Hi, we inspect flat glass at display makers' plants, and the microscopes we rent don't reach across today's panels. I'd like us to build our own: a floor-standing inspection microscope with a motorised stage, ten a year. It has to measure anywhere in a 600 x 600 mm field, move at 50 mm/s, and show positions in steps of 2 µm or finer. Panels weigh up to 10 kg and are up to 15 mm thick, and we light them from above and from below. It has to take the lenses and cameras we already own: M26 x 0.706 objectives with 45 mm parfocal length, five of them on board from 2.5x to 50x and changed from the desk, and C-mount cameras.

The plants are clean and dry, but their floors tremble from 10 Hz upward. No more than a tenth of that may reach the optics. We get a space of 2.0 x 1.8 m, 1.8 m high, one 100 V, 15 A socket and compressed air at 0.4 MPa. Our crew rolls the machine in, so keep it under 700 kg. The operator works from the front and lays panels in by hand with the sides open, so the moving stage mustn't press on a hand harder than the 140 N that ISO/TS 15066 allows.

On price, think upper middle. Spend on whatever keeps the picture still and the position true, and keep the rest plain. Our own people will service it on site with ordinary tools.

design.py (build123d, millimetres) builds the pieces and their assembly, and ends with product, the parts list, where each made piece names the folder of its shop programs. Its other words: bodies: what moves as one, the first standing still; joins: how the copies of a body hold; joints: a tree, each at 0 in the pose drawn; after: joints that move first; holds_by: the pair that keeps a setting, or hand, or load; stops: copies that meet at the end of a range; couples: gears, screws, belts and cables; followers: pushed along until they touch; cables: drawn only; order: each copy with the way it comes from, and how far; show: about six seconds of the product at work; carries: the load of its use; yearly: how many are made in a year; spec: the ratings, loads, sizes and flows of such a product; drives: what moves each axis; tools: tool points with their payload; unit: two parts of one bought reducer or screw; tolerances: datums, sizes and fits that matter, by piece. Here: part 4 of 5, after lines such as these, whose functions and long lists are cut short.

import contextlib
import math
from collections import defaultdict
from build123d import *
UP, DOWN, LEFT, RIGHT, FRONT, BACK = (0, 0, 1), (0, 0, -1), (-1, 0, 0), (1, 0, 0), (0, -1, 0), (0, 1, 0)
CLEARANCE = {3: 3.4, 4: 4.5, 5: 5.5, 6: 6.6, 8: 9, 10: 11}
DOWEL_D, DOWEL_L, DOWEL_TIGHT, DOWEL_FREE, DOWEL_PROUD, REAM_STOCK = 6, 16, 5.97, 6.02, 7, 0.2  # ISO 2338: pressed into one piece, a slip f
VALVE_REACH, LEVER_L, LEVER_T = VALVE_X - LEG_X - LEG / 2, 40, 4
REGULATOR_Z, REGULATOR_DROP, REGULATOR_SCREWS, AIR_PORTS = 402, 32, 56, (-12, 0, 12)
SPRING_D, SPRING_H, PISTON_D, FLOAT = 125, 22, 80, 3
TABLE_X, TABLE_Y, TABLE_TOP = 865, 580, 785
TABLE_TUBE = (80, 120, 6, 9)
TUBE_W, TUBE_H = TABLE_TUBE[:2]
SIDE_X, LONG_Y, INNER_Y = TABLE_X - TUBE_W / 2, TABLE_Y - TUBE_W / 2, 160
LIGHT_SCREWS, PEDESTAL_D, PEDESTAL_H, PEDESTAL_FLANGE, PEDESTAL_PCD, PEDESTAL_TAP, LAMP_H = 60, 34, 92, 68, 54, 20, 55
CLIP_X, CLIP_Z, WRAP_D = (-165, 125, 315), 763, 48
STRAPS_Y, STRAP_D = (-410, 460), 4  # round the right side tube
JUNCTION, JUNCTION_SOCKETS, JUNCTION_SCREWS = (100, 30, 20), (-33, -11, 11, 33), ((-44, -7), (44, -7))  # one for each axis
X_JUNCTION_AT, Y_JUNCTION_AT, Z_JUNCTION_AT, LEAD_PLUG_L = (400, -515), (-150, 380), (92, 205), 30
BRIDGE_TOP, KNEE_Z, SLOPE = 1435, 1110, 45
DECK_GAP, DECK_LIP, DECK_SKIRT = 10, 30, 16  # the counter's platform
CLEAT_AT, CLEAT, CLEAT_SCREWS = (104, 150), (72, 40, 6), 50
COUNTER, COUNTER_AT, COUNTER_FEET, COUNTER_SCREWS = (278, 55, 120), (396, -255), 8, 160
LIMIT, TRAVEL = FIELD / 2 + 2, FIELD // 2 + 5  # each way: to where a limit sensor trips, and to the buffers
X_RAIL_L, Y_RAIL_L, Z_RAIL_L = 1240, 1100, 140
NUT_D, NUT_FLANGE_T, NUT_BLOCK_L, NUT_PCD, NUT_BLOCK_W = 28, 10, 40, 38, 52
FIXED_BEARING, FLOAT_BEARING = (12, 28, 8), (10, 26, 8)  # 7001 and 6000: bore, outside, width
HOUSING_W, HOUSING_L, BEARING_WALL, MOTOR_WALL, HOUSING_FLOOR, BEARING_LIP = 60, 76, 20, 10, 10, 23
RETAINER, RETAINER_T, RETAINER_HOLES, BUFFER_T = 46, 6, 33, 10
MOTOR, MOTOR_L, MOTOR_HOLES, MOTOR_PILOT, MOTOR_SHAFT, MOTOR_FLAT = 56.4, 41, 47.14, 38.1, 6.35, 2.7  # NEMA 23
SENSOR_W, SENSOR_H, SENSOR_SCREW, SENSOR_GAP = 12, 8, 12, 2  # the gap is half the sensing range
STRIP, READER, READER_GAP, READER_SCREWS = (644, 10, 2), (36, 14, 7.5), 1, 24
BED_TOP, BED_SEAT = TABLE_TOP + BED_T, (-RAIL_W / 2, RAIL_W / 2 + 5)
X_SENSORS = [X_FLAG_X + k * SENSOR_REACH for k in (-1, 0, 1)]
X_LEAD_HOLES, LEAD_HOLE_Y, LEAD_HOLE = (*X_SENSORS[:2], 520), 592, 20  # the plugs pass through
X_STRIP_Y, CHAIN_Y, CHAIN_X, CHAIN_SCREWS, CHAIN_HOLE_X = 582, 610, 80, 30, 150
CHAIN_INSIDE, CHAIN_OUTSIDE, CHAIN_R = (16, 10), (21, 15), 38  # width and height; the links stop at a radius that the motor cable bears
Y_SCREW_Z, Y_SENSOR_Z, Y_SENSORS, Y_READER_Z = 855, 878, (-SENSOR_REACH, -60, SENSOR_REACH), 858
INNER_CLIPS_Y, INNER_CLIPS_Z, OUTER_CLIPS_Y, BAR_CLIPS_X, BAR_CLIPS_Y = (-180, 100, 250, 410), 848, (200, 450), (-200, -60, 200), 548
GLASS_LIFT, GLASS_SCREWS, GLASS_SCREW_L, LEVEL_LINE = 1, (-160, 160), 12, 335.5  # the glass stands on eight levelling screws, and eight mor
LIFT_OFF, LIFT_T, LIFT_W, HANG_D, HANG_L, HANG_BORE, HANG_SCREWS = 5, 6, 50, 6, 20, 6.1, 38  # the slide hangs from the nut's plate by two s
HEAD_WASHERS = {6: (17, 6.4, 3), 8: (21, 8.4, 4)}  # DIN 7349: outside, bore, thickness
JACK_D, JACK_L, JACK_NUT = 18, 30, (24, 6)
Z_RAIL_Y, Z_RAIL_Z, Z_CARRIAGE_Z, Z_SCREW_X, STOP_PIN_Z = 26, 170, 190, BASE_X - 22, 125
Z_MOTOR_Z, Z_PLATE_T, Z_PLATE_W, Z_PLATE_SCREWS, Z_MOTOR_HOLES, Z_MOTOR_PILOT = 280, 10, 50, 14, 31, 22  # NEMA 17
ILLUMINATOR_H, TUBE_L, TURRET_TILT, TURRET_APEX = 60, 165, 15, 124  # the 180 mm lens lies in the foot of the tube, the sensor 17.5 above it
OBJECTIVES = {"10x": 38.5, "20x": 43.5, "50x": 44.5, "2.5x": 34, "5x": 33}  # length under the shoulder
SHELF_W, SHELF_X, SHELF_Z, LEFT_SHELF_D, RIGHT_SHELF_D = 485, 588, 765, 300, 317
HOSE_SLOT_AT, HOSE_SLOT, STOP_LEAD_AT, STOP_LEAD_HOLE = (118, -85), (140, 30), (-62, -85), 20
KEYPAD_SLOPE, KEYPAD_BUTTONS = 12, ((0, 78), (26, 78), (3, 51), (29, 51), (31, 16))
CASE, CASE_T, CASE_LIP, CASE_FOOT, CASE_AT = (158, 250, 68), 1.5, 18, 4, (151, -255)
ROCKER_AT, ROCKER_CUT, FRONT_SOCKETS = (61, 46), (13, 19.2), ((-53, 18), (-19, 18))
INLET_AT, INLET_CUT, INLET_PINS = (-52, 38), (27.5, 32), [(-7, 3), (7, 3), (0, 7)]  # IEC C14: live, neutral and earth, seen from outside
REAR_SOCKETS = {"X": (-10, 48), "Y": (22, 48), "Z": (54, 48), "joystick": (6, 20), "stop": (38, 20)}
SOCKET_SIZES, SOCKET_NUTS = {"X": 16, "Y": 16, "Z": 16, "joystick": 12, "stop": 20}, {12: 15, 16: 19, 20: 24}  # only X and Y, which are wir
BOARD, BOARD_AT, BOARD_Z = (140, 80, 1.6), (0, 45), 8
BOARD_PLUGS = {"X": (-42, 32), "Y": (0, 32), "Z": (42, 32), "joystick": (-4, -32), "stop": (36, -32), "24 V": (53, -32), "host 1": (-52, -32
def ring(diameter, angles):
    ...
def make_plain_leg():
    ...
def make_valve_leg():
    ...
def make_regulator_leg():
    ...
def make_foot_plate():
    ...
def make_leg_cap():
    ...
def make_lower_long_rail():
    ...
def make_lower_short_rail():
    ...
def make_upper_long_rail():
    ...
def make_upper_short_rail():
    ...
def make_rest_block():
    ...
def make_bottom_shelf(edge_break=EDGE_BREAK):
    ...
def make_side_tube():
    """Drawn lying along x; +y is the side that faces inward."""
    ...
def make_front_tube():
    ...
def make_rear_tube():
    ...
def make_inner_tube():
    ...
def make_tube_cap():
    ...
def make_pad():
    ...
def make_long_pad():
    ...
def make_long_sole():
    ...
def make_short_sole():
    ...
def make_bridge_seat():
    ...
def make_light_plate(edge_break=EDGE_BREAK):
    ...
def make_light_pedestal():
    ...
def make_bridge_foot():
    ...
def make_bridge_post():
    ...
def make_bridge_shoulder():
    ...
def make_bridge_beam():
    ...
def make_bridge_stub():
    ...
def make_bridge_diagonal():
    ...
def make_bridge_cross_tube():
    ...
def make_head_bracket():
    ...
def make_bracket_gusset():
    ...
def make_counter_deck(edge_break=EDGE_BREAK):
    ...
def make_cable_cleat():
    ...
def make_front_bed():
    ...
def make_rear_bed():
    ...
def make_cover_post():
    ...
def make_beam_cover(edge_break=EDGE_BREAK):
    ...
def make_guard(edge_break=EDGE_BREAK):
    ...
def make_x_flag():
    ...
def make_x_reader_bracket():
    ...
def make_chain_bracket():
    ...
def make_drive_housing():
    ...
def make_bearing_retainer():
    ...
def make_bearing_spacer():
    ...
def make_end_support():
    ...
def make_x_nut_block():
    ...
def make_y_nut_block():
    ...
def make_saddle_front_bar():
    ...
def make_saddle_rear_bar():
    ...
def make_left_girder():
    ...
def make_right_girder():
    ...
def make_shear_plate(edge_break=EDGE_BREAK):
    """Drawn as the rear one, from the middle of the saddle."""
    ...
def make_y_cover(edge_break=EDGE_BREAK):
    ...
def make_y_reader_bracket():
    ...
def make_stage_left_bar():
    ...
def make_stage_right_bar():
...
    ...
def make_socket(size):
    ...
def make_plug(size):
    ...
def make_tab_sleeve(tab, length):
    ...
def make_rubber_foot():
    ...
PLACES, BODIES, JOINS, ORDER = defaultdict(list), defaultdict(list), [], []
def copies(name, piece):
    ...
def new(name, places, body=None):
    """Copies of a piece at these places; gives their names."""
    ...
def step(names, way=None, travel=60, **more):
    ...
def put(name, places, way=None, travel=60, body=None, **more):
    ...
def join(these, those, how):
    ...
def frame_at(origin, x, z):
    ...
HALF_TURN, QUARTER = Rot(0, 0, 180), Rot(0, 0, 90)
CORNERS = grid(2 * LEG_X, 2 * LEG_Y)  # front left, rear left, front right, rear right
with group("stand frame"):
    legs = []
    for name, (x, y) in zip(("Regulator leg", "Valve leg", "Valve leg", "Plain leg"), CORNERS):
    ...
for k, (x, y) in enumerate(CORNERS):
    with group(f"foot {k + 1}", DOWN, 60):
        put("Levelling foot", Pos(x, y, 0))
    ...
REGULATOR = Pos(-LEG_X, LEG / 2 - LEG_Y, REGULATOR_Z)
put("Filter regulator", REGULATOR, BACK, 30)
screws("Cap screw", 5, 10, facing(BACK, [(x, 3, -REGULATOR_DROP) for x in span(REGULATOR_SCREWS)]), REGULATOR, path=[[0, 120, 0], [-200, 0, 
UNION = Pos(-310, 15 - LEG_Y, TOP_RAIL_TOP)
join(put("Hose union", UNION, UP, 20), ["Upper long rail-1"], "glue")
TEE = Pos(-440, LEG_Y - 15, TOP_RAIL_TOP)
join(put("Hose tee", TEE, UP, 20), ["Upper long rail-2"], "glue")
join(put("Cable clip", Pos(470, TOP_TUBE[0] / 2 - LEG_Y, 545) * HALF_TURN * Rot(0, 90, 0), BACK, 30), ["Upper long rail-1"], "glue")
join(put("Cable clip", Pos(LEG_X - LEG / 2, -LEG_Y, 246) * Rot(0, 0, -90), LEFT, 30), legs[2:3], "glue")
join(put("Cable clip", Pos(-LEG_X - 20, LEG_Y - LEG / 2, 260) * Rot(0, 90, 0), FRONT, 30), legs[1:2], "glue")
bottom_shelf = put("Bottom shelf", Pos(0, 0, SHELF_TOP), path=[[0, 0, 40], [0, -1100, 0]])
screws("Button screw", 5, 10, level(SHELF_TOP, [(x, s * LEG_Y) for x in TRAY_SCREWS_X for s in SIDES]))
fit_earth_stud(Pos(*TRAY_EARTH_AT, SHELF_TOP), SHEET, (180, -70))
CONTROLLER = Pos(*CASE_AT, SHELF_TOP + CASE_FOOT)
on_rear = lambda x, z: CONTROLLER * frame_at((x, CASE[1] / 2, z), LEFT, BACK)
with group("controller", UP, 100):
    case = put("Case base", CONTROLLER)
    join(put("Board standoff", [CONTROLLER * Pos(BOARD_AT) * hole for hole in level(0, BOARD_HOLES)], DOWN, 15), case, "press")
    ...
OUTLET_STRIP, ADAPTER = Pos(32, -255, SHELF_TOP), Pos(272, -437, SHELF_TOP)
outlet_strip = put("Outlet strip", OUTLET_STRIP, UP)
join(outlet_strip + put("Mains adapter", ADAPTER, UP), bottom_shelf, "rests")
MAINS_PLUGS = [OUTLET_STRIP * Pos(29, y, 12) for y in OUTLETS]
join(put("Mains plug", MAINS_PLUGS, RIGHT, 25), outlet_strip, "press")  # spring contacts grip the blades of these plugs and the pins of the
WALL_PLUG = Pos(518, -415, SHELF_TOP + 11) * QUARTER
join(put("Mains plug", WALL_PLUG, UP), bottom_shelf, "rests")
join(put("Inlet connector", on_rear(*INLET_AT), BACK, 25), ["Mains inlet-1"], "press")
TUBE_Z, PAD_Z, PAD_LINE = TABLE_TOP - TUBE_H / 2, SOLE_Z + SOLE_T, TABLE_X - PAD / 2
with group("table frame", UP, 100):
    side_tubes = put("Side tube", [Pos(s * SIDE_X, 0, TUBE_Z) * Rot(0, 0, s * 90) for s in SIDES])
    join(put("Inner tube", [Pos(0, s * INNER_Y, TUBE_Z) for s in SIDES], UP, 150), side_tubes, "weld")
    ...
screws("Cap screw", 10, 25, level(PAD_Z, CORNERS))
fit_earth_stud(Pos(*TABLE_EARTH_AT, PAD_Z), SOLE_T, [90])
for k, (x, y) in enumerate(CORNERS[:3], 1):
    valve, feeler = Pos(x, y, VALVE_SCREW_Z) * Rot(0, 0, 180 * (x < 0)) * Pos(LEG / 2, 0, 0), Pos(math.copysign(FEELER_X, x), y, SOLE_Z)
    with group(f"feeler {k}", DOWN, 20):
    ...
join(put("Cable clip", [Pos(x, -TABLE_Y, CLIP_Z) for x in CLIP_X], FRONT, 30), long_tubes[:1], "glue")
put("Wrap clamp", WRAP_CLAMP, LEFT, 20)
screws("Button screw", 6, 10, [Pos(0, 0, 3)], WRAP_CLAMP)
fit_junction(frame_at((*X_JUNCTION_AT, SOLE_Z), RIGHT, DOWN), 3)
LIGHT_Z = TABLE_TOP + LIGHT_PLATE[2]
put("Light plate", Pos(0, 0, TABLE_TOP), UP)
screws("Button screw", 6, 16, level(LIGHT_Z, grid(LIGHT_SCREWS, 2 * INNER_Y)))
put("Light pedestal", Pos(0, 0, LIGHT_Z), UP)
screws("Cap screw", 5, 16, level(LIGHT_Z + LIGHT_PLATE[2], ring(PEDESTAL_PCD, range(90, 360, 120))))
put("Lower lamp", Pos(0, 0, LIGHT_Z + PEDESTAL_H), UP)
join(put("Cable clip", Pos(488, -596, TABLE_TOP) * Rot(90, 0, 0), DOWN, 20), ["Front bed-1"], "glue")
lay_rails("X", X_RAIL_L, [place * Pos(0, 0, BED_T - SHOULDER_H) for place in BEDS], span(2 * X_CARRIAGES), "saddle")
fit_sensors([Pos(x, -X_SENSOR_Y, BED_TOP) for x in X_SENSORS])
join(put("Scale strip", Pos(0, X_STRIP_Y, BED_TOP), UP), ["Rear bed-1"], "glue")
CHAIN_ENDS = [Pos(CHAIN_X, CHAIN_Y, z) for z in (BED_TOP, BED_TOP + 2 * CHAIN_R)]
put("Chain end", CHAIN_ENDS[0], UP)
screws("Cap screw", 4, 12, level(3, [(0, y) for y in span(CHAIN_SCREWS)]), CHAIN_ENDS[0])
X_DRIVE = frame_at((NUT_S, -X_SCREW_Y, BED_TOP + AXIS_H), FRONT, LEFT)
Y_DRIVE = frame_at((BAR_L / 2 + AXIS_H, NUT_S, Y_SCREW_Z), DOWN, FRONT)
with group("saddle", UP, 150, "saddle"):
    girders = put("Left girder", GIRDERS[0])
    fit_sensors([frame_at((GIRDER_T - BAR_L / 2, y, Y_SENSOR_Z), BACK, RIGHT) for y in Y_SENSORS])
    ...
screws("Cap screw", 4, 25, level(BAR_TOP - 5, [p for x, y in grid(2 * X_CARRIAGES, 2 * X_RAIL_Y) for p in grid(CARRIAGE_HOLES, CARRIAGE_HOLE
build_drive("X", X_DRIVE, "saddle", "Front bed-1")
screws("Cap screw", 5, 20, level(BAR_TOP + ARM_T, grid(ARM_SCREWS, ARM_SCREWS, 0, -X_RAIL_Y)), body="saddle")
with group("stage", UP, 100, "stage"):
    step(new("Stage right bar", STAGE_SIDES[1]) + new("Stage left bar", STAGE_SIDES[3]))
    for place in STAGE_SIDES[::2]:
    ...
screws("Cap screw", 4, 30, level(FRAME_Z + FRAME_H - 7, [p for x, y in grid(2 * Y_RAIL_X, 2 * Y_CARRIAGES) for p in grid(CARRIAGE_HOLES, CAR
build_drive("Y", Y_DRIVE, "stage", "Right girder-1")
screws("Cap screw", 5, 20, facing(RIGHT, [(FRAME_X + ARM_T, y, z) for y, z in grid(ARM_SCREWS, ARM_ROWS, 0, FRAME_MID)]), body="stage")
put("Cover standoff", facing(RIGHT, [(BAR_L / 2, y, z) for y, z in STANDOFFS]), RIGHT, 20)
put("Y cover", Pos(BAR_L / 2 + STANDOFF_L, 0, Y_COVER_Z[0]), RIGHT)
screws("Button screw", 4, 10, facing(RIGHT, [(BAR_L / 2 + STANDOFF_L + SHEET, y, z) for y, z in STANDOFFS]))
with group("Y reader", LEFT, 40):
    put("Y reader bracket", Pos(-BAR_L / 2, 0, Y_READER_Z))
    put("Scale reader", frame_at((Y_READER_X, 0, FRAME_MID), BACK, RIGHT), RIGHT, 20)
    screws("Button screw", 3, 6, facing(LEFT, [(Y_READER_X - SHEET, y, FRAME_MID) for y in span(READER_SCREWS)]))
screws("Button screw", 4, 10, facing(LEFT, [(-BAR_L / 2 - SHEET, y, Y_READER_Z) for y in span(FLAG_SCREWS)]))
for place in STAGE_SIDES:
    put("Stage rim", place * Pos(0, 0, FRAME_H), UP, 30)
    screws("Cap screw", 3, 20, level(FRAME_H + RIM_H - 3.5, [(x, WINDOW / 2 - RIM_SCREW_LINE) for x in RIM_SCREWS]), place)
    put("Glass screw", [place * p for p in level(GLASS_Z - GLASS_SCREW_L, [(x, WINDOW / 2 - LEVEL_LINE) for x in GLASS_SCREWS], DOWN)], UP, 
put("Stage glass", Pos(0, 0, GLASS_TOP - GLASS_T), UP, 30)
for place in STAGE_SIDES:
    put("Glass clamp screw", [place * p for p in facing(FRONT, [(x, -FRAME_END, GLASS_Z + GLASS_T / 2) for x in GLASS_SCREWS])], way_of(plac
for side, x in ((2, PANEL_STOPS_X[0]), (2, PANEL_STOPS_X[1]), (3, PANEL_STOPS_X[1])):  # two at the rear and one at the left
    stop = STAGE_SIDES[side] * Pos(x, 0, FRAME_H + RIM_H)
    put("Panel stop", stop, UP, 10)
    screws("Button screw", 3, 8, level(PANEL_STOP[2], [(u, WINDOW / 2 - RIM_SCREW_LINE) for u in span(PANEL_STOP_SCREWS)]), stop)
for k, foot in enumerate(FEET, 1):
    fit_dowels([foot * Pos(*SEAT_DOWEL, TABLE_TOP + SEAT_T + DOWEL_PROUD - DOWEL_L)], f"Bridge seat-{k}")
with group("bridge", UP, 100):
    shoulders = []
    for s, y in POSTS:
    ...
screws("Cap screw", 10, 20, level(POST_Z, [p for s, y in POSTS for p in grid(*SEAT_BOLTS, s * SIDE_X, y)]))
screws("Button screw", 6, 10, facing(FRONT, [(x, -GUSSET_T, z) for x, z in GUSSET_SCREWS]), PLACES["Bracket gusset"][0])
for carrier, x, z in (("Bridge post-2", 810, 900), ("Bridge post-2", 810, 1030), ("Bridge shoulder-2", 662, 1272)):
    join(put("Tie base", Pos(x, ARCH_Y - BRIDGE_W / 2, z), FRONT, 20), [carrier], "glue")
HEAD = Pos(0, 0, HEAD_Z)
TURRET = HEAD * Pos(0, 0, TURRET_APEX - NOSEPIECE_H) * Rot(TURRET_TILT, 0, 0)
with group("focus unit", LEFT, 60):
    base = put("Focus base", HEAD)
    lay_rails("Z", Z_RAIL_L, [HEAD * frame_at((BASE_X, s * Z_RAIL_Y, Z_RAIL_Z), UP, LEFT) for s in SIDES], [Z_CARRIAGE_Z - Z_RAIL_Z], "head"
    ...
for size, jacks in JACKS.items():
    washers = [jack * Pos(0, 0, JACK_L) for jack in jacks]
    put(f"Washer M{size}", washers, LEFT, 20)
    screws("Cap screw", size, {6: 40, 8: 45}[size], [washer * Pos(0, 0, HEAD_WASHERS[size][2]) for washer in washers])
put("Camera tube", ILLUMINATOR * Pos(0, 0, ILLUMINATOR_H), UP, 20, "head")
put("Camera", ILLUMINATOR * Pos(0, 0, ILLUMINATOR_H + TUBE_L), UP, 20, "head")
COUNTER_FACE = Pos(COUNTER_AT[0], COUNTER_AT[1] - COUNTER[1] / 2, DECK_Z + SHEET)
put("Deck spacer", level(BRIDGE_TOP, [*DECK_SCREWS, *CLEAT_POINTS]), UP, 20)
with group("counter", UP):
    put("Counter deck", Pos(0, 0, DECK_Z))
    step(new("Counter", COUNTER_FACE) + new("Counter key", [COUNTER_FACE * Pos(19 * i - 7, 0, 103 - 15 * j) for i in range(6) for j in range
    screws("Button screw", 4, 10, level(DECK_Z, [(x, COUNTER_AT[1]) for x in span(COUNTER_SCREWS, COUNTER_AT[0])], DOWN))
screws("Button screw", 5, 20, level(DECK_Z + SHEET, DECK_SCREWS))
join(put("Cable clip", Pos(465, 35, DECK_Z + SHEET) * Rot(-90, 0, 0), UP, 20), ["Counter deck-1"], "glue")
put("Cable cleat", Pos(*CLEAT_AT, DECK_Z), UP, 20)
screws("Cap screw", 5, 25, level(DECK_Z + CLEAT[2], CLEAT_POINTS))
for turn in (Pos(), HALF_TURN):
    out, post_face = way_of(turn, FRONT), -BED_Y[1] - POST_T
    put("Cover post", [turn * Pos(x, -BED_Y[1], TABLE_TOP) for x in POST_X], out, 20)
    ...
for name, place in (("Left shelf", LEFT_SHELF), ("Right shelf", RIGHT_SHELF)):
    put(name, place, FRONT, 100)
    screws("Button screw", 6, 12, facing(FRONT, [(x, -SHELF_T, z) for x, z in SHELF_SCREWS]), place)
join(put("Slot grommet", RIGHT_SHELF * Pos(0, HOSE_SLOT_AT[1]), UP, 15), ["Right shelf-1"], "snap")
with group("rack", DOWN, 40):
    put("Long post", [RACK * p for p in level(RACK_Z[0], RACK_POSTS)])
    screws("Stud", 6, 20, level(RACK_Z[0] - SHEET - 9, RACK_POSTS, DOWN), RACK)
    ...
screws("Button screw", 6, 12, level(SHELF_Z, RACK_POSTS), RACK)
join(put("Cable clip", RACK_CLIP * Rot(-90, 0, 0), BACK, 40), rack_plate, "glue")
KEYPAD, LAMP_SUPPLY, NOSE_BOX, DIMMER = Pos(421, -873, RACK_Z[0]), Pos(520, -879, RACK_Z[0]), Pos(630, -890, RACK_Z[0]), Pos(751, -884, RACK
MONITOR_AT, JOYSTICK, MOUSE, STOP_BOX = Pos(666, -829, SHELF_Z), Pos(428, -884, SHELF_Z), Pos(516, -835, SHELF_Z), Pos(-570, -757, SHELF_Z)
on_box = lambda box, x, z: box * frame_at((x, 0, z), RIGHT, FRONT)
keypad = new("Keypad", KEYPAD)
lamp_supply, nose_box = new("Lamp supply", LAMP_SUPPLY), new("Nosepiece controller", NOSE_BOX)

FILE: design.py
step(keypad + new("Keypad button", [KEYPAD * keypad_plane().location * Pos(x, y, 0) for x, y in KEYPAD_BUTTONS]), FRONT, 150)
step(lamp_supply + new("Lamp switch", on_box(LAMP_SUPPLY, -16, 29)) + new("Lamp knob", on_box(LAMP_SUPPLY, 16, 32)), FRONT, 220)
step(nose_box + new("Nosepiece switch", on_box(NOSE_BOX, -53, 20) * QUARTER), FRONT, 200)
join(keypad + lamp_supply + nose_box + put("LED dimmer", DIMMER, FRONT, 120), rack_plate, "rests")
monitor, joystick, stop_box = new("Monitor body", MONITOR_AT), new("Joystick base", JOYSTICK), new("Stop box", STOP_BOX)
step(monitor + new("Monitor frame", MONITOR_AT) + new("Monitor screen", MONITOR_AT), UP)
step(joystick + new("Joystick lever", JOYSTICK * Pos(0, 124, 49)), UP)
step(stop_box + new("Stop collar", STOP_BOX * Pos(0, 0, 72)) + new("Stop mushroom", STOP_BOX * Pos(0, 0, 88)) + new("Reset button", STOP_BOX * frame_at((-40, 0, 40), UP, LEFT)), UP)
join(monitor + joystick + put("Mouse", MOUSE, UP), ["Right shelf-1"], "rests")
join(stop_box, ["Left shelf-1"], "rests")


# ================================================================== cables and hoses
CABLES, RUBBER, WRAP, TRUNK_D = [], "black rubber", "#5d5e6c plastic", 7
LAMP_LEAD_D = 7.5  # 4 x 1.5 mm2, two cores for each pole of the halogen lamp


def on(body, *points, frame=Pos()):
    return [(body, (frame * Pos(point)).position) for point in points]


def port(body, place, point, way, straight=12):
    """The first stretch of a lead, as it leaves its socket."""
    return on(body, point, Vector(point) + Vector(way) * straight, frame=place)


def beside(route, *shift):
    return [(body, point + Vector(shift)) for body, point in route]


def coil(body, frame, width, depth, rise, first, last):
    """Spare length, wound between two angles."""
    angles = range(first, last + (1 if last > first else -1), 45 if last > first else -45)
    return on(body, *[(width / 2 * math.cos(math.radians(a)), depth / 2 * math.sin(math.radians(a)), rise * k / 8) for k, a in enumerate(angles)], frame=frame)


def lead(d, finish, *stretches):
    bodies, points = zip(*[spot for stretch in stretches for spot in stretch])
    chords = [b - a for a, b in zip(points, points[1:])]
    ways = [(a + b).normalized() for a, b in zip(chords[:1] + chords, chords + chords[-1:])]
    CABLES.append({"d": d, "finish": finish, "through": [[body, [round(v, 1) for v in point], [round(v, 3) for v in way]] for body, point, way in zip(bodies, points, ways)]})


# ---- the two grey wraps, and the ways that leads share; each is listed from the bottom shelf outward
LOWER_WRAP = on("stand", (305, -20, 205), (400, 170, 194), (498, 390, 194), (551, 495, 252), (585, 500, 355), (592, 420, 462), (588, 270, 552))
UPPER_WRAP = on("table", (646, 138, 613), (730, 72, 660), (759, 58, 725), (759, 58, 765), (771, 58, 803), (796, 64, 838), (808, 90, 900), (802, 92, 1030), (755, 92, 1155), (662, 92, 1272), (593, 92, 1362), (576, 90, 1436))
BRIDGE_WRAP = LOWER_WRAP + UPPER_WRAP
RACK_WRAP = on("stand", (295, -170, 262), (345, -255, 240), (430, -305, 222), (510, -322, 280), (545, -330, 385))
TO_RACK = RACK_WRAP + on("stand", (535, -345, 500), (510, -400, 585)) + on("table", (495, -480, 605), (495, -570, 618))
TO_HEAD = BRIDGE_WRAP + on("table", (560, 86, 1462), (515, 80, 1464), (420, 75, 1458), (290, 120, 1456))
ACROSS = on("stand", (270, -95, 245))  # from one wrap to the other
lead(WRAP_D, WRAP, BRIDGE_WRAP)
lead(WRAP_D, WRAP, RACK_WRAP)


def from_controller(socket):
    return port("stand", on_rear(*REAR_SOCKETS[socket]), (0, 0, 34.5), UP)


def under_cleat(k):
    x, z = CLEAT_AT[0] + 13 - 8.5 * k, BRIDGE_TOP + DECK_GAP / 2
    return on("table", (190, 175 + 7 * k, z + 12), (x + 28, 205 + 7 * k, z + 2), (x, 178, z), (x, CLEAT_AT[1], z), (x, 122, z))


def to_junction(body, k, socket):
    return port(body, PLACES["Junction box"][k], (JUNCTION_SOCKETS[socket], JUNCTION[1] / 2 + 2 + LEAD_PLUG_L, JUNCTION[2] / 2), BACK, 8)[::-1]


def from_junction(body, k):
    return port(body, PLACES["Junction box"][k], (JUNCTION[0] / 2 + 34.5, 0, JUNCTION[2] / 2), RIGHT)


def from_sensor(body, k):
    return port(body, PLACES["Sensor"][k], (21.5, 0, SENSOR_H / 2), RIGHT, 8)


# ---- X motor and sensors
def to_x_junction(socket):
    x = X_JUNCTION_AT[0] + JUNCTION_SOCKETS[socket]
    return on("table", (319, -590, 697), (x - 22, -596, 655 + 3 * socket), (x - 4, -590, 636)) + to_junction("table", 0, socket)


lead(TRUNK_D, RUBBER, from_junction("table", 0), on("table", (516, -496, 626), (505, -455, 604)), beside(TO_RACK, -12, 0, 0)[-3::-1], on("stand", (265, -90, 250), (205, -40, 235), (152, -52, 216)), from_controller("X")[::-1])
UNDER_RIGHT_BED = on("table", (X_LEAD_HOLES[2], -LEAD_HOLE_Y, BED_TOP), (X_LEAD_HOLES[2] - 3, -LEAD_HOLE_Y, 783), (505, -593, 776), (475, -594, 775), (400, -590, 771), (350, -589, 771), (CLIP_X[2], -588, CLIP_Z), (282, -590, 742))
lead(5, RUBBER, port("table", X_DRIVE, (0, 0, -HOUSING_L - MOTOR_L - 6), DOWN, 6), on("table", (508, -596, 822)), UNDER_RIGHT_BED, to_x_junction(3))
lead(3, RUBBER, from_sensor("table", 2), on("table", (470, -565, 803), (508, -580, 808)), UNDER_RIGHT_BED, to_x_junction(2))
ALONG_FRONT_TUBE = on("table", (CLIP_X[0], -588, CLIP_Z), (-100, -588, 757), (18, -588, 750), (CLIP_X[1], -588, CLIP_Z - 3), (200, -588, 757), (275, -590, 748))
for k, x in enumerate(X_SENSORS[:2]):
    through_bed = on("table", (x + 38, -568, 803), (x + 39, -583, 803), (x + 26, -LEAD_HOLE_Y, 803), (x + 8, -LEAD_HOLE_Y, 804), (x, -LEAD_HOLE_Y, 797), (x, -LEAD_HOLE_Y, 785), (x + 8, -LEAD_HOLE_Y, 772))
    lead(3.5, RUBBER, from_sensor("table", k), through_bed, beside(ALONG_FRONT_TUBE[3 * k:], 0, 0, 3 * k), to_x_junction(k))

CHAIN_Z = [end.position.Z + CHAIN_OUTSIDE[1] / 2 for end in CHAIN_ENDS]
CHAIN_LOOP_X = CHAIN_X - TRAVEL / 2 - 30
CHAIN = (on("saddle", (CHAIN_X + 12, CHAIN_Y, CHAIN_Z[1]), (CHAIN_X - 12, CHAIN_Y, CHAIN_Z[1]))
         + on("saddle", (CHAIN_LOOP_X + 30, CHAIN_Y, CHAIN_Z[1]))
         + on("table", *[(CHAIN_LOOP_X + x, CHAIN_Y, CHAIN_Z[0] + CHAIN_R + z) for x, z in ring(2 * CHAIN_R, range(90, 271, 30))], (CHAIN_LOOP_X + 30, CHAIN_Y, CHAIN_Z[0]))
         + on("table", (CHAIN_X - 12, CHAIN_Y, CHAIN_Z[0]), (CHAIN_X + 12, CHAIN_Y, CHAIN_Z[0])))
FROM_CHAIN = CHAIN + on("table", (125, CHAIN_Y, 810), (CHAIN_HOLE_X, CHAIN_Y, 788), (155, 608, 690), (185, 585, 625), (250, 510, 608), (360, 400, 605))
INTO_CHAIN = on("saddle", (115, 565, 872), (138, 588, 879), (115, CHAIN_Y, CHAIN_Z[1]))
TO_Y_PLUG = FROM_CHAIN + on("stand", (480, 365, 575), (560, 372, 512)) + beside(LOWER_WRAP[5::-1], -8, 0, 0) + on("stand", (235, -48, 212), (190, -55, 214)) + from_controller("Y")[::-1]
lead(CHAIN_OUTSIDE[1], "black plastic", CHAIN[1:-1])
lead(TRUNK_D, RUBBER, from_junction("saddle", 1), on("saddle", (-15, Y_JUNCTION_AT[1], 813), (15, Y_JUNCTION_AT[1], 813), (70, 410, 822), (96, 485, 860), (104, 530, 866)), INTO_CHAIN, TO_Y_PLUG)
lead(5, RUBBER, port("saddle", Y_DRIVE, (0, 0, -HOUSING_L - MOTOR_L - 6), DOWN), on("saddle", (398, 550, 857), (355, 584, 860), (300, 565, 860), (BAR_CLIPS_X[2], BAR_CLIPS_Y, 858), (150, 535, 860), (115, 495, 857), (20, 470, 815), (-95, 458, 812)),
     to_junction("saddle", 1, 3))
for k, y in enumerate(Y_SENSORS):
    clips = [(-333, clip, INNER_CLIPS_Z + 4 * k - 4) for clip in INNER_CLIPS_Y if clip > y + 80]
    lead(3, RUBBER, from_sensor("saddle", 3 + k), on("saddle", (-334, y + 60, 862), *clips, (-326, 448, 840), (-280, 462 + 4 * k, 812), (Y_JUNCTION_AT[0] + JUNCTION_SOCKETS[k] - 18, 455 + 3 * k, 812)), to_junction("saddle", 1, k))

# ---- scales and counter
def to_counter(k):
    return beside(UPPER_WRAP, 0, 8 * k - 8, 0) + on("table", (562, 70 + 6 * k, 1463), (522, 42 + 6 * k, 1460)) + on("table", (495, 31 + 4.5 * k, 1455), (465, 31 + 4.5 * k, 1455), (432, 31 + 4.5 * k, 1455)) + coil("table", Pos(425, -55, 1456 + 9 * k) * Rot(12 * k, 0, 0) * Pos(0, 0, 7 * k), 130, 130, 7, 135, 540) + port("table", COUNTER_FACE, (-30 - 25 * k, COUNTER[1], 40), BACK, 25)[::-1]


FROM_SCALES = INTO_CHAIN + FROM_CHAIN + on("table", (520, 260, 590))
lead(4, RUBBER, port("saddle", PLACES["Scale reader"][0], (READER[0] / 2, 0, READER[2] / 2), RIGHT), on("saddle", (70, 578, 815), (122, 574, 846)), FROM_SCALES[1:], to_counter(1))
lead(4, RUBBER, port("saddle", PLACES["Scale reader"][1], (0, -READER[1] / 2, READER[2] / 2), FRONT, 8), on("saddle", (-384, 14, 901), (-380, 65, 886), (-378, 130, 862), *[(-378, y, Y_READER_Z) for y in OUTER_CLIPS_Y], (-377, 555, 860), (-350, 580, 860), (-300, 565, 860),
     *[(x, BAR_CLIPS_Y, 858) for x in BAR_CLIPS_X[:2]], (70, 552, 866)), FROM_SCALES, to_counter(2))

# ---- head
TO_Z_PLUG = under_cleat(0)[::-1] + beside(TO_HEAD, 0, -10, 0)[::-1] + on("stand", (255, -55, 212), (220, -62, 214)) + from_controller("Z")[::-1]
lead(TRUNK_D, RUBBER, from_junction("table", 2), on("table", (114, 98, 1428)), TO_Z_PLUG)
lead(5, RUBBER, port("table", HEAD, (Z_SCREW_X, 0, Z_MOTOR_Z + 46), UP, 8), on("table", (92, 24, 346), (78, 58, 315), (80, 100, 255), (88, 142, 240), (102, 156, 238), frame=HEAD), to_junction("table", 2, 3))
lead(3, RUBBER, from_sensor("table", 6), on("table", (116, 78, 116), (113, 130, 130), (113, 168, 156), (113, 168, 182), frame=HEAD), to_junction("table", 2, 1))  # upper limit
lead(3, RUBBER, from_sensor("head", 7), on("head", (74, 48, 238), (74, 72, 200), frame=HEAD), on("table", (78, 100, 165), (86, 140, 168), (102, 156, 172), frame=HEAD), to_junction("table", 2, 0))  # landing


def rack_to_head(k, d, start, end):
    shift = (7 * k - 14, 0, 0)
    lead(d, RUBBER, start, beside(TO_RACK[::-1] + ACROSS, *shift), beside(TO_HEAD, 0, 7 * k - 10, 0), under_cleat(k), end)


def through_shelf(x):
    """Down the slot of the right shelf, to the rear of the rack."""
    y = HOSE_SLOT_AT[1] - TABLE_Y
    return on("table", (x, y, SHELF_Z), (x - 15, y + 12, 690), (520, -625, 640))


rack_to_head(1, 5, port("table", MONITOR_AT, (-58, 43, 55), BACK) + on("table", (606, -700, 805)) + through_shelf(604),
             on("table", (98, 80, 1450)) + on("head", (60, 48, 1465), (18, 14, 1448)) + port("head", ILLUMINATOR, (0, 0, ILLUMINATOR_H + TUBE_L + 48), UP, 20)[::-1])
rack_to_head(2, LAMP_LEAD_D, port("table", LAMP_SUPPLY, (-20, 185, 30), BACK),
             on("table", (99, 98, 1432), (96, 82, 1400), (88, 84, 1345), (64, 104, 1275)) + on("head", (72, 128, 1190), (100, 160, 1150), (110, 195, 1148), (88, 221, 1150)) + port("head", ILLUMINATOR, (40, 225, 30), RIGHT, 20)[::-1])
rack_to_head(3, 4, port("table", NOSE_BOX, (-10, 170, 20), BACK) + on("table", (592, -670, 634), (530, -625, 628)),
             on("table", (86, 92, 1410), (60, 88, 1300)) + on("head", (-20, 85, 1205), (-55, 75, 1170), (-62, 60, 1110), (-64, 45, 1088)) + on("head", (-62, 15, -90), frame=TURRET))

# ---- lower lamp, joystick, stop button, keypad and mouse
lead(4, RUBBER, port("table", DIMMER, (-15, 85, 20), BACK), on("table", (720, -690, 630), (635, -612, 625), (505, -548, 613), (478, -470, 608), (400, -400, 625), (150, -130, 635), (20, -15, 700), (0, 0, TABLE_TOP), (0, 0, LIGHT_Z + PEDESTAL_H - 14)))
lead(6, RUBBER, port("table", JOYSTICK, (5, 165, 36), BACK), on("table", (445, -688, 808), (475, -678, 820), (513, -672, 829), (558, -668, 797)), through_shelf(565), beside(TO_RACK, 12, 0, 0)[::-1], on("stand", (275, -85, 235), (215, -35, 200), (168, -50, 188)), from_controller("joystick")[::-1])
STOP_LEAD_X, STOP_LEAD_Y = STOP_LEAD_AT[0] - SHELF_X, STOP_LEAD_AT[1] - TABLE_Y
FROM_STOP = (port("table", STOP_BOX, (0, 61.5, 24), BACK, 8) + on("table", (-592, -663, 789), (-630, -662, 785), (STOP_LEAD_X, STOP_LEAD_Y, SHELF_Z - 1), (-685, -655, 700), (-675, -630, 668))
             + on("table", (-630, -595, 660), (-605, -560, 660), (-585, -490, 660), (-562, -420, 660), (-548, -385, 647))
             + on("stand", (-537, -392, 608), (-515, -440, 588), (-470, -478, 578), (-410, -488, 576), (-150, -488, 576), (120, -488, 576), (300, -488, 577)))
lead(5, RUBBER, FROM_STOP, on("stand", (400, -475, 578), (447, -447, 580), (467, -427, 571), (470, -427, 545), (474, -423, 512), (512, -365, 455)), beside(RACK_WRAP, 0, 8, 8)[::-1],
     on("stand", (280, -95, 230), (235, -45, 195), (198, -55, 187)), from_controller("stop")[::-1])
lead(4, RUBBER, FROM_STOP, on("stand", (390, -500, 584)), on("table", (470, -560, 612), (540, -640, 620), (590, -668, 620), (635, -682, 630)), port("table", NOSE_BOX, (15, 170, 20), BACK)[::-1])
lead(4, RUBBER, port("table", KEYPAD, (0, 110, 25), BACK), on("table", (445, -675, 622), (530, -648, 616), (580, -675, 626)), port("table", NOSE_BOX, (-45, 170, 20), BACK)[::-1])
lead(3, RUBBER, port("table", MOUSE, (0, 49, 8), BACK), on("table", (535, -735, 769), (575, -735, 785)), port("table", MONITOR_AT, (-78, 40, 35), BACK)[::-1])

# ---- mains
from_lug = lambda k, body="stand": port(body, PLACES["Earth lug"][k], (RING_TERMINAL_F + RING_TERMINAL_BARRELL - 1, 0, RING_TERMINAL_BARREL / 2), RIGHT, 10)
from_outlet = lambda k: port("stand", MAINS_PLUGS[k], (34, 0, 0), RIGHT)
lead(6, RUBBER, from_outlet(0), on("stand", (138, -55, 172), (140, -10, 180), (115, 5, 198), (100, -25, 208)), port("stand", on_rear(*INLET_AT), (0, 5, 47.5), UP, 20)[::-1])
lead(6, RUBBER, from_outlet(1), on("stand", (200, -20, 166), (237, -110, 167), (236, -250, 166), (236, -400, 166), (232, -455, 168), (255, -478, 176)), port("stand", ADAPTER, (0, 10, 18), FRONT, 24)[::-1])
lead(6, RUBBER, from_outlet(2), on("stand", (180, 50, 170), (240, -30, 185), (275, -42, 198)), beside(LOWER_WRAP, 8, 0, 0), to_counter(0))
for k, (box, socket, approach) in enumerate(((LAMP_SUPPLY, (15, 185, 30), []), (NOSE_BOX, (40, 170, 20), [(540, -618, 624), (585, -645, 620), (625, -646, 620), (662, -672, 629)]), (DIMMER, (20, 85, 20), [(540, -610, 624), (585, -638, 620), (625, -638, 620), (720, -665, 624), (765, -730, 630)]))):
    spare = coil("stand", Pos(400 + 8 * k, -265 - 25 * k, 167 + 8 * k), 170, 230, 7, 135, 135 + 360)
    lead(7, RUBBER, from_outlet(3 + k), on("stand", (200 + 15 * k, 140 + 75 * k, 168), (270 + 15 * k, 20, 167), (345 + 8 * k, -120, 167 + 6 * k)), spare, beside(TO_RACK[2:], 7 * k - 7, 0, 4), on("table", *approach), port("table", box, socket, BACK)[::-1])
lead(5, RUBBER, port("stand", ADAPTER, (0, 130, 18), BACK), coil("stand", Pos(355, -290, 204), 140, 170, 8, 135, -540), beside(TO_RACK[2:], 0, 0, 10), through_shelf(622)[::-1], on("table", (620, -700, 800)), port("table", MONITOR_AT, (-48, 40, 35), BACK)[::-1])
lead(1.8, "green plastic", from_lug(0), port("stand", OUTLET_STRIP, (35, 650, 12), RIGHT)[::-1])  # the stand's earth bond
lead(1.8, "green plastic", from_lug(6, "table"), on("table", (434, -382, 655)), on("stand", (470, -360, 590), (522, -345, 500)), beside(RACK_WRAP, 0, -8, 8)[::-1], on("stand", (262, -90, 262), (215, 60, 215), (165, 280, 178)), from_lug(1)[::-1])  # the table's, with slack for the float
lead(9, "#d8d8d0 plastic", port("stand", OUTLET_STRIP, (0, 735, 12), BACK), on("stand", (70, 525, 172), (140, 470, 168), (330, 380, 167), (545, 150, 167), (555, -150, 167)), coil("stand", Pos(492, -385, 168), 130, 215, 11, 0, -630), on("stand", (520, -300, 188)), port("stand", WALL_PLUG, (34, 0, 0), RIGHT, 25)[::-1])

# ---- inside the controller
inside = lambda *points: on("stand", *points, frame=CONTROLLER)
terminal = lambda k: inside((48, 9.5 * k - 51, 34), (48, 9.5 * k - 51, 21))  # live, neutral, earth at -3 to -1; minus and plus at 1 and 3
header = lambda name: inside(*[(BOARD_AT[0] + BOARD_PLUGS[name][0], BOARD_AT[1] + BOARD_PLUGS[name][1], BOARD_Z + BOARD[2] + z) for z in (0, 14)])
inlet_tab = lambda x, y: port("stand", on_rear(*INLET_AT), (x, y, -32), DOWN, 14)
switch_tab = lambda x: port("stand", PLACES["Mains switch"][0], (x, 0, -ROCKER_SWITCH_DEPTH - ROCKER_SWITCH_TAB_L), DOWN, ROCKER_SWITCH_TAB_L + 4)
lead(2, "brown plastic", inlet_tab(*INLET_PINS[0]), inside((-35, 50, 56), (25, -40, 60), (58, -76, 56)), switch_tab(7)[::-1])
lead(2, "brown plastic", switch_tab(0), inside((56, -84, 45)), terminal(-3))
lead(2, "blue plastic", inlet_tab(*INLET_PINS[1]), inside((-50, 50, 52), (20, -40, 52), (44, -66, 46)), terminal(-2))
lead(1.8, "green plastic", inlet_tab(*INLET_PINS[2]), inside((-44, 70, 43), (-30, 77, 36), (-22, 96, 24), (-21, 110, 13), (-28, 112, 7)), from_lug(2)[::-1])
lead(1.8, "green plastic", from_lug(3), inside((-26, 90, 14), (-22, 84, 30), (-15, 62, 42), (30, -35, 47), (45, -56, 44)), terminal(-1))
lead(1.8, "green plastic", from_lug(5), inside((-70, 80, 24), (-60, 90, 22), (-40, 88, 34), (-24, 90, 22), (-16, 98, 9)), from_lug(4)[::-1])  # the cover's bond, with slack to lift it
for k, finish in ((1, "black plastic"), (3, "red plastic")):
    lead(2, finish, beside(header("24 V"), 2 * (k - 2), 0, 0), inside((50, -6, 44)), terminal(k))  # minus to pin 1 of J1, plus to pin 2
for name, (x, z) in REAR_SOCKETS.items():
    over = [(x - 8, 45, 42), (x, 85, z + 6)] if z < CASE[2] / 2 else []
    lead(4, "grey plastic", header(name), inside(*over), port("stand", on_rear(x, z), (0, 0, -14), DOWN, 6)[::-1])
for k, (x, z) in enumerate(FRONT_SOCKETS, 1):
    lead(2, "grey plastic", header(f"host {k}"), inside((x / 2 - 25, -10, 40), (x, -85, 38), (x + 12, -103, 32), (x + 6, -105, 20)), inside((x, 14 - CASE[1] / 2, z)))

# ---- air
AIR = "black plastic"
valve_port = lambda k, side: port("stand", PLACES["Levelling valve"][k], (VALVE_REACH, 30 * side, 45), (0, side, 0), 8)  # supply at -1, air spring at 1
spring_port = lambda k: port("stand", PLACES["Air spring"][k], (0, SPRING_D / 2 + 12, SPRING_H / 2), BACK, 10)
air_out = lambda k: port("stand", REGULATOR, (-32, 23, AIR_PORTS[k]), LEFT, 14)
tee_port = lambda way: port("stand", TEE, Vector(0, 0, 14) + Vector(way) * 22, way)
behind_valve = lambda s: on("stand", (-735, s * 398, 535), (-735, s * 415, 585), (-735, s * 460, 593), (-734, s * 502, 590), (-752, s * 521, 587))
lead(6, "#e8702a plastic", on("table", (-472, -656, 889)), coil("table", frame_at((-468, -656, 785), RIGHT, FRONT), 106, 154, 6, 45, -990), on("table", (-415, -672, 845), (-355, -655, 800), (-317, -625, 731), (-307, -595, 645)),
     on("stand", (-308, -545, 594)), port("stand", UNION, (0, -22, 14), FRONT, 25)[::-1])
lead(6, AIR, port("stand", UNION, (-22, 0, 14), LEFT), on("stand", (-420, -447, 579), (-495, -422, 572), (-552, -400, 545), (-586, -392, 500), (-601, -392, 452), (-608, -392, 416)), port("stand", REGULATOR, (32, 23, 0), RIGHT)[::-1])
lead(6, AIR, air_out(1), on("stand", (-735, -392, 422), (-756, -388, 500), (-768, -392, 558), (-770, -405, 580)), valve_port(0, -1)[::-1])
lead(6, AIR, air_out(0), on("stand", (-737, -386, 366), (-712, -365, 260), (-690, -310, 180), (-688, -230, 166), (-688, -100, 164), (-688, 200, 164), (-688, 300, 166), (-688, 375, 180), (-690, 406, 235), (-691, 406, 290), (-722, 400, 440)), behind_valve(1), valve_port(1, -1)[::-1])
lead(6, AIR, air_out(2), on("stand", (-731, -384, 434), (-720, -380, 560), (-660, -395, 590), (-605, -425, 584), (-585, -480, 582), (-530, -500, 579), (-450, -498, 577), (-150, -497, 576), (150, -497, 576), (450, -498, 577), (560, -502, 578), (620, -526, 582), (715, -532, 586), (758, -526, 587)), valve_port(2, -1)[::-1])
for k, (x, y) in enumerate(CORNERS[:3]):
    sx, sy = math.copysign(1, x), math.copysign(1, y)
    to_leg = behind_valve(-1)[:0:-1] if k == 0 else on("stand", (sx * 764, sy * 398, 590))
    round_leg = valve_port(k, 1) + to_leg + on("stand", (sx * 735, sy * 372, 596), (sx * 690, sy * 364, 604))
    if sy < 0:
        lead(6, AIR, round_leg, on("stand", (sx * 630, -358, 622), (sx * 602, -378, 626)), spring_port(k)[::-1])
    else:
        lead(6, AIR, round_leg, on("stand", (-590, 385, 594), (-520, 428, 588)), tee_port(LEFT)[::-1])
lead(6, AIR, tee_port(FRONT), on("stand", (-448, 380, 594), (-490, 350, 610), (-555, 350, 624)), spring_port(1)[::-1])
lead(6, AIR, tee_port(RIGHT), on("stand", (-330, 445, 577), (-140, 442, 576), (140, 442, 576), (400, 442, 577), (490, 420, 590), (570, 380, 620)), spring_port(3)[::-1])

# ---- ties that hold the two wraps shut
for wrap in CABLES[:2]:
    for body, point, way in wrap["through"][1:-1]:
        lead(2.5, "black plastic", coil(body, Location(Plane(point, z_dir=way)), WRAP_D + 2, WRAP_D + 2, 2.5, 0, 405))

# ---- straps round the right side tube
STRAP_R = TABLE_TUBE[3] + STRAP_D / 2
STRAP = [Vector(SIDE_X + i * (TUBE_W / 2 - TABLE_TUBE[3]), 0, TUBE_Z + j * (TUBE_H / 2 - TABLE_TUBE[3])) + Vector(x, 0, z)
         for k, (i, j) in enumerate(((1, 1), (-1, 1), (-1, -1), (1, -1))) for x, z in ring(2 * STRAP_R, range(90 * k, 90 * k + 91, 45))]

for y in STRAPS_Y:
    lead(STRAP_D, "black plastic", on("table", *STRAP, STRAP[0] - Vector(0, 0, 1), frame=Pos(0, y, 0)))

if __name__ == "__main__":
    assembly = Compound(children=[
        *copies("Regulator leg", make_regulator_leg()),  # Regulator leg
        *copies("Valve leg", make_valve_leg()),  # Valve leg
        *copies("Plain leg", make_plain_leg()),  # Plain leg
        *copies("Foot plate", make_foot_plate()),  # Foot plate
        *copies("Leg cap", make_leg_cap()),  # Leg cap
        *copies("Lower long rail", make_lower_long_rail()),  # Lower long rail
        *copies("Lower short rail", make_lower_short_rail()),  # Lower short rail
        *copies("Upper long rail", make_upper_long_rail()),  # Upper long rail
        *copies("Upper short rail", make_upper_short_rail()),  # Upper short rail
        *copies("Rest block", make_rest_block()),  # Rest block
        *copies("Levelling foot", make_levelling_foot()),  # Levelling foot
        *copies("Nut M16", make_nut(16)),  # Nut M16
        *copies("Castor fork", make_castor_fork()),  # Castor fork
        *copies("Castor wheel", make_castor_wheel()),  # Castor wheel
        *copies("Air spring", make_air_spring()),  # Air spring
        *copies("Air diaphragm", make_air_diaphragm()),  # Air diaphragm
        *copies("Air piston", make_air_piston()),  # Air piston
        *copies("Nut M10", make_nut(10)),  # Nut M10
        *copies("Filter regulator", make_filter_regulator()),  # Filter regulator
        *copies("Hose union", make_hose_fitting(FRONT, LEFT)),  # Hose union
        *copies("Hose tee", make_hose_fitting(FRONT, LEFT, RIGHT)),  # Hose tee
        *copies("Cable clip", make_cable_clip()),  # Cable clip
        *copies("Bottom shelf", make_bottom_shelf()),  # Bottom shelf
        *copies("Nut M4", make_nut(4)),  # Nut M4
        *copies("Earth lug", make_ring_terminal_terminal()),  # Earth lug
        *copies("Earth lug sleeve", make_ring_terminal_sleeve()),  # Earth lug sleeve
        *copies("Lock washer", make_spring_washer_washer()),  # Lock washer
        *copies("Case base", make_case_base()),  # Case base
        *copies("Board standoff", sleeve(4.2, 3, BOARD_Z)),  # Board standoff
        *copies("Clinch nut", make_clinch_nut()),  # Clinch nut
        *copies("Rubber foot", make_rubber_foot()),  # Rubber foot
        *copies("Power supply", make_power_supply()),  # Power supply
        *copies("Driver board", make_driver_board()),  # Driver board
        *copies("Mains switch", make_rocker_switch_housing()),  # Mains switch
        *copies("Mains rocker", make_rocker_switch_rocker()),  # Mains rocker
        *copies("Mains inlet", make_mains_inlet()),  # Mains inlet
        *copies("Switch tab sleeve", make_tab_sleeve(ROCKER_SWITCH_TAB_W, ROCKER_SWITCH_TAB_L)),  # Switch tab sleeve
        *copies("Inlet tab sleeve", make_tab_sleeve(6.3, 8)),  # Inlet tab sleeve
        *copies("Front socket", make_socket(12)),  # Front socket
        *copies("Front socket nut", hex_nut(12, SOCKET_NUTS[12], 2.5)),  # Front socket nut
        *copies("Rear socket", make_socket(16)),  # Rear socket
        *copies("Rear socket nut", hex_nut(16, SOCKET_NUTS[16], 2.5)),  # Rear socket nut
        *copies("Focus socket", make_socket(16)),  # Focus socket
        *copies("Focus socket nut", hex_nut(16, SOCKET_NUTS[16], 2.5)),  # Focus socket nut
        *copies("Focus plug", make_plug(16)),  # Focus plug
        *copies("Joystick socket", make_socket(12)),  # Joystick socket
        *copies("Joystick socket nut", hex_nut(12, SOCKET_NUTS[12], 2.5)),  # Joystick socket nut
        *copies("Joystick plug", make_plug(12)),  # Joystick plug
        *copies("Stop socket", make_socket(20)),  # Stop socket
        *copies("Stop socket nut", hex_nut(20, SOCKET_NUTS[20], 2.5)),  # Stop socket nut
        *copies("Stop plug", make_plug(20)),  # Stop plug
        *copies("Case cover", make_case_cover()),  # Case cover
        *copies("Plug", make_plug(16)),  # Plug
        *copies("Outlet strip", make_outlet_strip()),  # Outlet strip
        *copies("Mains adapter", make_mains_adapter()),  # Mains adapter
        *copies("Mains plug", make_mains_plug()),  # Mains plug
        *copies("Inlet connector", make_inlet_connector()),  # Inlet connector
        *copies("Side tube", make_side_tube()),  # Side tube
        *copies("Inner tube", make_inner_tube()),  # Inner tube
        *copies("Front tube", make_front_tube()),  # Front tube
        *copies("Rear tube", make_rear_tube()),  # Rear tube
        *copies("Tube cap", make_tube_cap()),  # Tube cap
        *copies("Pad", make_pad()),  # Pad
        *copies("Long pad", make_long_pad()),  # Long pad
        *copies("Bridge seat", make_bridge_seat()),  # Bridge seat
        *copies("Long sole", make_long_sole()),  # Long sole
        *copies("Short sole", make_short_sole()),  # Short sole
        *copies("Levelling valve", make_levelling_valve()),  # Levelling valve
        *copies("Valve feeler", make_valve_feeler()),  # Valve feeler
        *copies("Valve lever", make_valve_lever()),  # Valve lever
        *copies("Nut M6", make_nut(6)),  # Nut M6
        *copies("Wrap clamp", make_wrap_clamp()),  # Wrap clamp
        *copies("Junction box", make_junction_box()),  # Junction box
        *copies("Sensor plug", make_lead_plug()),  # Sensor plug
        *copies("Motor plug", make_lead_plug()),  # Motor plug
        *copies("Socket cap", make_socket_cap()),  # Socket cap
        *copies("Dowel", dowel(DOWEL_D, DOWEL_L)),  # Dowel
        *copies("Light plate", make_light_plate()),  # Light plate
        *copies("Light pedestal", make_light_pedestal()),  # Light pedestal
        *copies("Lower lamp", make_lower_lamp()),  # Lower lamp
        *copies("Front bed", make_front_bed()),  # Front bed
        *copies("Rear bed", make_rear_bed()),  # Rear bed
        *copies("X rail", make_rail(X_RAIL_L)),  # X rail
        *copies("X carriage", make_carriage()),  # X carriage
        *copies("Sensor", make_sensor()),  # Sensor
        *copies("Scale strip", make_scale_strip()),  # Scale strip
        *copies("Chain end", make_chain_end()),  # Chain end
        *copies("Left girder", make_left_girder()),  # Left girder
        *copies("Saddle front bar", make_saddle_front_bar()),  # Saddle front bar
        *copies("Right girder", make_right_girder()),  # Right girder
        *copies("Saddle rear bar", make_saddle_rear_bar()),  # Saddle rear bar
        *copies("Shear plate", make_shear_plate()),  # Shear plate
        *copies("X flag", make_x_flag()),  # X flag
        *copies("X reader bracket", make_x_reader_bracket()),  # X reader bracket
        *copies("Scale reader", make_scale_reader()),  # Scale reader
        *copies("Chain bracket", make_chain_bracket()),  # Chain bracket
        *copies("Y rail", make_rail(Y_RAIL_L)),  # Y rail
        *copies("Y carriage", make_carriage()),  # Y carriage
        *copies("Drive housing", make_drive_housing()),  # Drive housing
        *copies("Fixed bearing outer ring", make_outer_ring(FIXED_BEARING)),  # Fixed bearing outer ring
        *copies("Fixed bearing inner ring", make_inner_ring(FIXED_BEARING)),  # Fixed bearing inner ring
        *copies("Bearing retainer", make_bearing_retainer()),  # Bearing retainer
        *copies("Buffer ring", sleeve(NUT_D, 19, BUFFER_T)),  # Buffer ring
        *copies("Ball screw", make_ball_screw()),  # Ball screw
        *copies("Ball nut", make_ball_nut()),  # Ball nut
        *copies("Bearing spacer", make_bearing_spacer()),  # Bearing spacer
        *copies("Bearing nut", make_bearing_nut()),  # Bearing nut
        *copies("Coupling", make_coupling()),  # Coupling
        *copies("Stage motor", make_stage_motor()),  # Stage motor
        *copies("Motor shaft", make_motor_shaft()),  # Motor shaft
        *copies("X nut block", make_x_nut_block()),  # X nut block
        *copies("End support", make_end_support()),  # End support
        *copies("Floating bearing outer ring", make_outer_ring(FLOAT_BEARING)),  # Floating bearing outer ring
        *copies("Floating bearing inner ring", make_inner_ring(FLOAT_BEARING)),  # Floating bearing inner ring
        *copies("Circlip", make_external_circlip_ring()),  # Circlip
        *copies("Stage right bar", make_stage_right_bar()),  # Stage right bar
        *copies("Stage left bar", make_stage_left_bar()),  # Stage left bar
        *copies("Stage end bar", make_stage_end_bar()),  # Stage end bar
        *copies("Stage grip", make_stage_grip()),  # Stage grip
        *copies("Y flag", make_y_flag()),  # Y flag
        *copies("Y nut block", make_y_nut_block()),  # Y nut block
        *copies("Cover standoff", make_cover_standoff()),  # Cover standoff
        *copies("Y cover", make_y_cover()),  # Y cover
        *copies("Y reader bracket", make_y_reader_bracket()),  # Y reader bracket
        *copies("Stage rim", make_stage_rim()),  # Stage rim
        *copies("Stage glass", make_stage_glass()),  # Stage glass
        *copies("Glass screw", make_set_screw(4, GLASS_SCREW_L)),  # Glass screw
        *copies("Glass clamp screw", make_set_screw(4, 10)),  # Glass clamp screw
        *copies("Panel stop", make_panel_stop()),  # Panel stop
        *copies("Bridge foot", make_bridge_foot()),  # Bridge foot
        *copies("Bridge post", make_bridge_post()),  # Bridge post
        *copies("Bridge shoulder", make_bridge_shoulder()),  # Bridge shoulder
        *copies("Bridge beam", make_bridge_beam()),  # Bridge beam
        *copies("Bridge stub", make_bridge_stub()),  # Bridge stub
        *copies("Bridge cross tube", make_bridge_cross_tube()),  # Bridge cross tube
        *copies("Bridge diagonal", make_bridge_diagonal()),  # Bridge diagonal
        *copies("Head bracket", make_head_bracket()),  # Head bracket
        *copies("Bracket gusset", make_bracket_gusset()),  # Bracket gusset
        *copies("Tie base", make_tie_base()),  # Tie base
        *copies("Focus base", make_focus_base()),  # Focus base
        *copies("Z rail", make_rail(Z_RAIL_L)),  # Z rail
        *copies("Z carriage", make_carriage()),  # Z carriage
        *copies("Stop pin", make_stop_pin()),  # Stop pin
        *copies("Focus slide", make_focus_slide()),  # Focus slide
        *copies("Z flag", make_z_flag()),  # Z flag
        *copies("Focus nut block", make_focus_nut_block()),  # Focus nut block
        *copies("Stop screw", make_stop_screw()),  # Stop screw
        *copies("Stop screw nut", make_stop_screw_nut()),  # Stop screw nut
        *copies("Lift sleeve", sleeve(10, 6.2, HANG_L - LIFT_T - LIFT_OFF)),  # Lift sleeve
        *copies("Lift plate", make_lift_plate()),  # Lift plate
        *copies("Shoulder screw", make_shoulder_screw()),  # Shoulder screw
        *copies("Jack screw", make_jack_screw()),  # Jack screw
        *copies("Jack nut", hex_nut(JACK_D, *JACK_NUT)),  # Jack nut
        *copies("Focus nut", make_focus_nut()),  # Focus nut
        *copies("Focus motor plate", make_focus_motor_plate()),  # Focus motor plate
        *copies("Focus motor", make_focus_motor()),  # Focus motor
        *copies("Focus screw", make_focus_screw()),  # Focus screw
        *copies("Head arm", make_head_arm()),  # Head arm
        *copies("Head brace", make_head_brace()),  # Head brace
        *copies("Illuminator", make_illuminator()),  # Illuminator
        *copies("Lamp house", make_lamp_house()),  # Lamp house
        *copies("Nosepiece housing", make_nosepiece_housing()),  # Nosepiece housing
        *copies("Nosepiece turret", make_nosepiece_turret()),  # Nosepiece turret
        *copies("Objective 10x", make_objective(OBJECTIVES["10x"])),  # Objective 10x
        *copies("Objective 20x", make_objective(OBJECTIVES["20x"])),  # Objective 20x
        *copies("Objective 50x", make_objective(OBJECTIVES["50x"])),  # Objective 50x
        *copies("Objective 2.5x", make_objective(OBJECTIVES["2.5x"])),  # Objective 2.5x
        *copies("Objective 5x", make_objective(OBJECTIVES["5x"])),  # Objective 5x
        *copies("Washer M8", sleeve(*HEAD_WASHERS[8])),  # Washer M8
        *copies("Washer M6", sleeve(*HEAD_WASHERS[6])),  # Washer M6
        *copies("Camera tube", make_camera_tube()),  # Camera tube
        *copies("Camera", make_camera()),  # Camera
        *copies("Deck spacer", sleeve(12, CLEARANCE[5], DECK_GAP)),  # Deck spacer
        *copies("Counter deck", make_counter_deck()),  # Counter deck
        *copies("Counter", make_counter()),  # Counter
        *copies("Counter key", make_counter_key()),  # Counter key
        *copies("Cable cleat", make_cable_cleat()),  # Cable cleat
        *copies("Cover post", make_cover_post()),  # Cover post
        *copies("Beam cover", make_beam_cover()),  # Beam cover
        *copies("Guard", make_guard()),  # Guard
        *copies("Left shelf", make_left_shelf()),  # Left shelf
        *copies("Right shelf", make_right_shelf()),  # Right shelf
        *copies("Slot grommet", make_slot_grommet()),  # Slot grommet
        *copies("Long post", make_long_post()),  # Long post
        *copies("Rack plate", make_rack_plate()),  # Rack plate
        *copies("Short post", make_short_post()),  # Short post
        *copies("Keypad", make_keypad()),  # Keypad
        *copies("Lamp supply", make_lamp_supply()),  # Lamp supply
        *copies("Nosepiece controller", make_nosepiece_controller()),  # Nosepiece controller
        *copies("Keypad button", make_keypad_button()),  # Keypad button
        *copies("Lamp switch", make_box_switch()),  # Lamp switch
        *copies("Lamp knob", make_box_knob()),  # Lamp knob
        *copies("Nosepiece switch", make_box_switch()),  # Nosepiece switch
        *copies("LED dimmer", make_led_dimmer()),  # LED dimmer
        *copies("Monitor body", make_monitor_body()),  # Monitor body
        *copies("Joystick base", make_joystick_base()),  # Joystick base
        *copies("Stop box", make_stop_box()),  # Stop box
        *copies("Monitor frame", make_monitor_frame()),  # Monitor frame
        *copies("Monitor screen", make_monitor_screen()),  # Monitor screen
        *copies("Joystick lever", make_joystick_lever()),  # Joystick lever
        *copies("Stop collar", make_stop_collar()),  # Stop collar
        *copies("Stop mushroom", make_stop_mushroom()),  # Stop mushroom
        *copies("Reset button", make_reset_button()),  # Reset button
        *copies("Mouse", make_mouse()),  # Mouse
        *copies("Button screw M3x3", make_button_screw(3, 3)),  # Button screw M3x3
        *copies("Button screw M3x5", make_button_screw(3, 5)),  # Button screw M3x5
        *copies("Button screw M3x6", make_button_screw(3, 6)),  # Button screw M3x6
        *copies("Button screw M3x8", make_button_screw(3, 8)),  # Button screw M3x8
        *copies("Button screw M4x10", make_button_screw(4, 10)),  # Button screw M4x10
        *copies("Button screw M4x12", make_button_screw(4, 12)),  # Button screw M4x12
        *copies("Button screw M4x25", make_button_screw(4, 25)),  # Button screw M4x25
        *copies("Button screw M4x8", make_button_screw(4, 8)),  # Button screw M4x8
        *copies("Button screw M5x10", make_button_screw(5, 10)),  # Button screw M5x10
        *copies("Button screw M5x16", make_button_screw(5, 16)),  # Button screw M5x16
        *copies("Button screw M5x20", make_button_screw(5, 20)),  # Button screw M5x20
        *copies("Button screw M5x25", make_button_screw(5, 25)),  # Button screw M5x25
        *copies("Button screw M6x10", make_button_screw(6, 10)),  # Button screw M6x10
        *copies("Button screw M6x12", make_button_screw(6, 12)),  # Button screw M6x12
        *copies("Button screw M6x16", make_button_screw(6, 16)),  # Button screw M6x16
        *copies("Cap screw M10x20", make_cap_screw(10, 20)),  # Cap screw M10x20
        *copies("Cap screw M10x25", make_cap_screw(10, 25)),  # Cap screw M10x25
        *copies("Cap screw M3x10", make_cap_screw(3, 10)),  # Cap screw M3x10
        *copies("Cap screw M3x14", make_cap_screw(3, 14)),  # Cap screw M3x14
        *copies("Cap screw M3x20", make_cap_screw(3, 20)),  # Cap screw M3x20
        *copies("Cap screw M4x12", make_cap_screw(4, 12)),  # Cap screw M4x12
        *copies("Cap screw M4x16", make_cap_screw(4, 16)),  # Cap screw M4x16
        *copies("Cap screw M4x20", make_cap_screw(4, 20)),  # Cap screw M4x20
        *copies("Cap screw M4x25", make_cap_screw(4, 25)),  # Cap screw M4x25
        *copies("Cap screw M4x30", make_cap_screw(4, 30)),  # Cap screw M4x30
        *copies("Cap screw M5x10", make_cap_screw(5, 10)),  # Cap screw M5x10
        *copies("Cap screw M5x16", make_cap_screw(5, 16)),  # Cap screw M5x16
        *copies("Cap screw M5x20", make_cap_screw(5, 20)),  # Cap screw M5x20
        *copies("Cap screw M5x25", make_cap_screw(5, 25)),  # Cap screw M5x25
        *copies("Cap screw M5x30", make_cap_screw(5, 30)),  # Cap screw M5x30
        *copies("Cap screw M5x35", make_cap_screw(5, 35)),  # Cap screw M5x35
        *copies("Cap screw M5x60", make_cap_screw(5, 60)),  # Cap screw M5x60
        *copies("Cap screw M6x40", make_cap_screw(6, 40)),  # Cap screw M6x40
        *copies("Cap screw M8x45", make_cap_screw(8, 45)),  # Cap screw M8x45
        *copies("Countersunk screw M4x16", make_countersunk_screw(4, 16)),  # Countersunk screw M4x16
        *copies("Countersunk screw M4x20", make_countersunk_screw(4, 20)),  # Countersunk screw M4x20
        *copies("Hex bolt M10x70", make_hex_bolt(10, 70)),  # Hex bolt M10x70
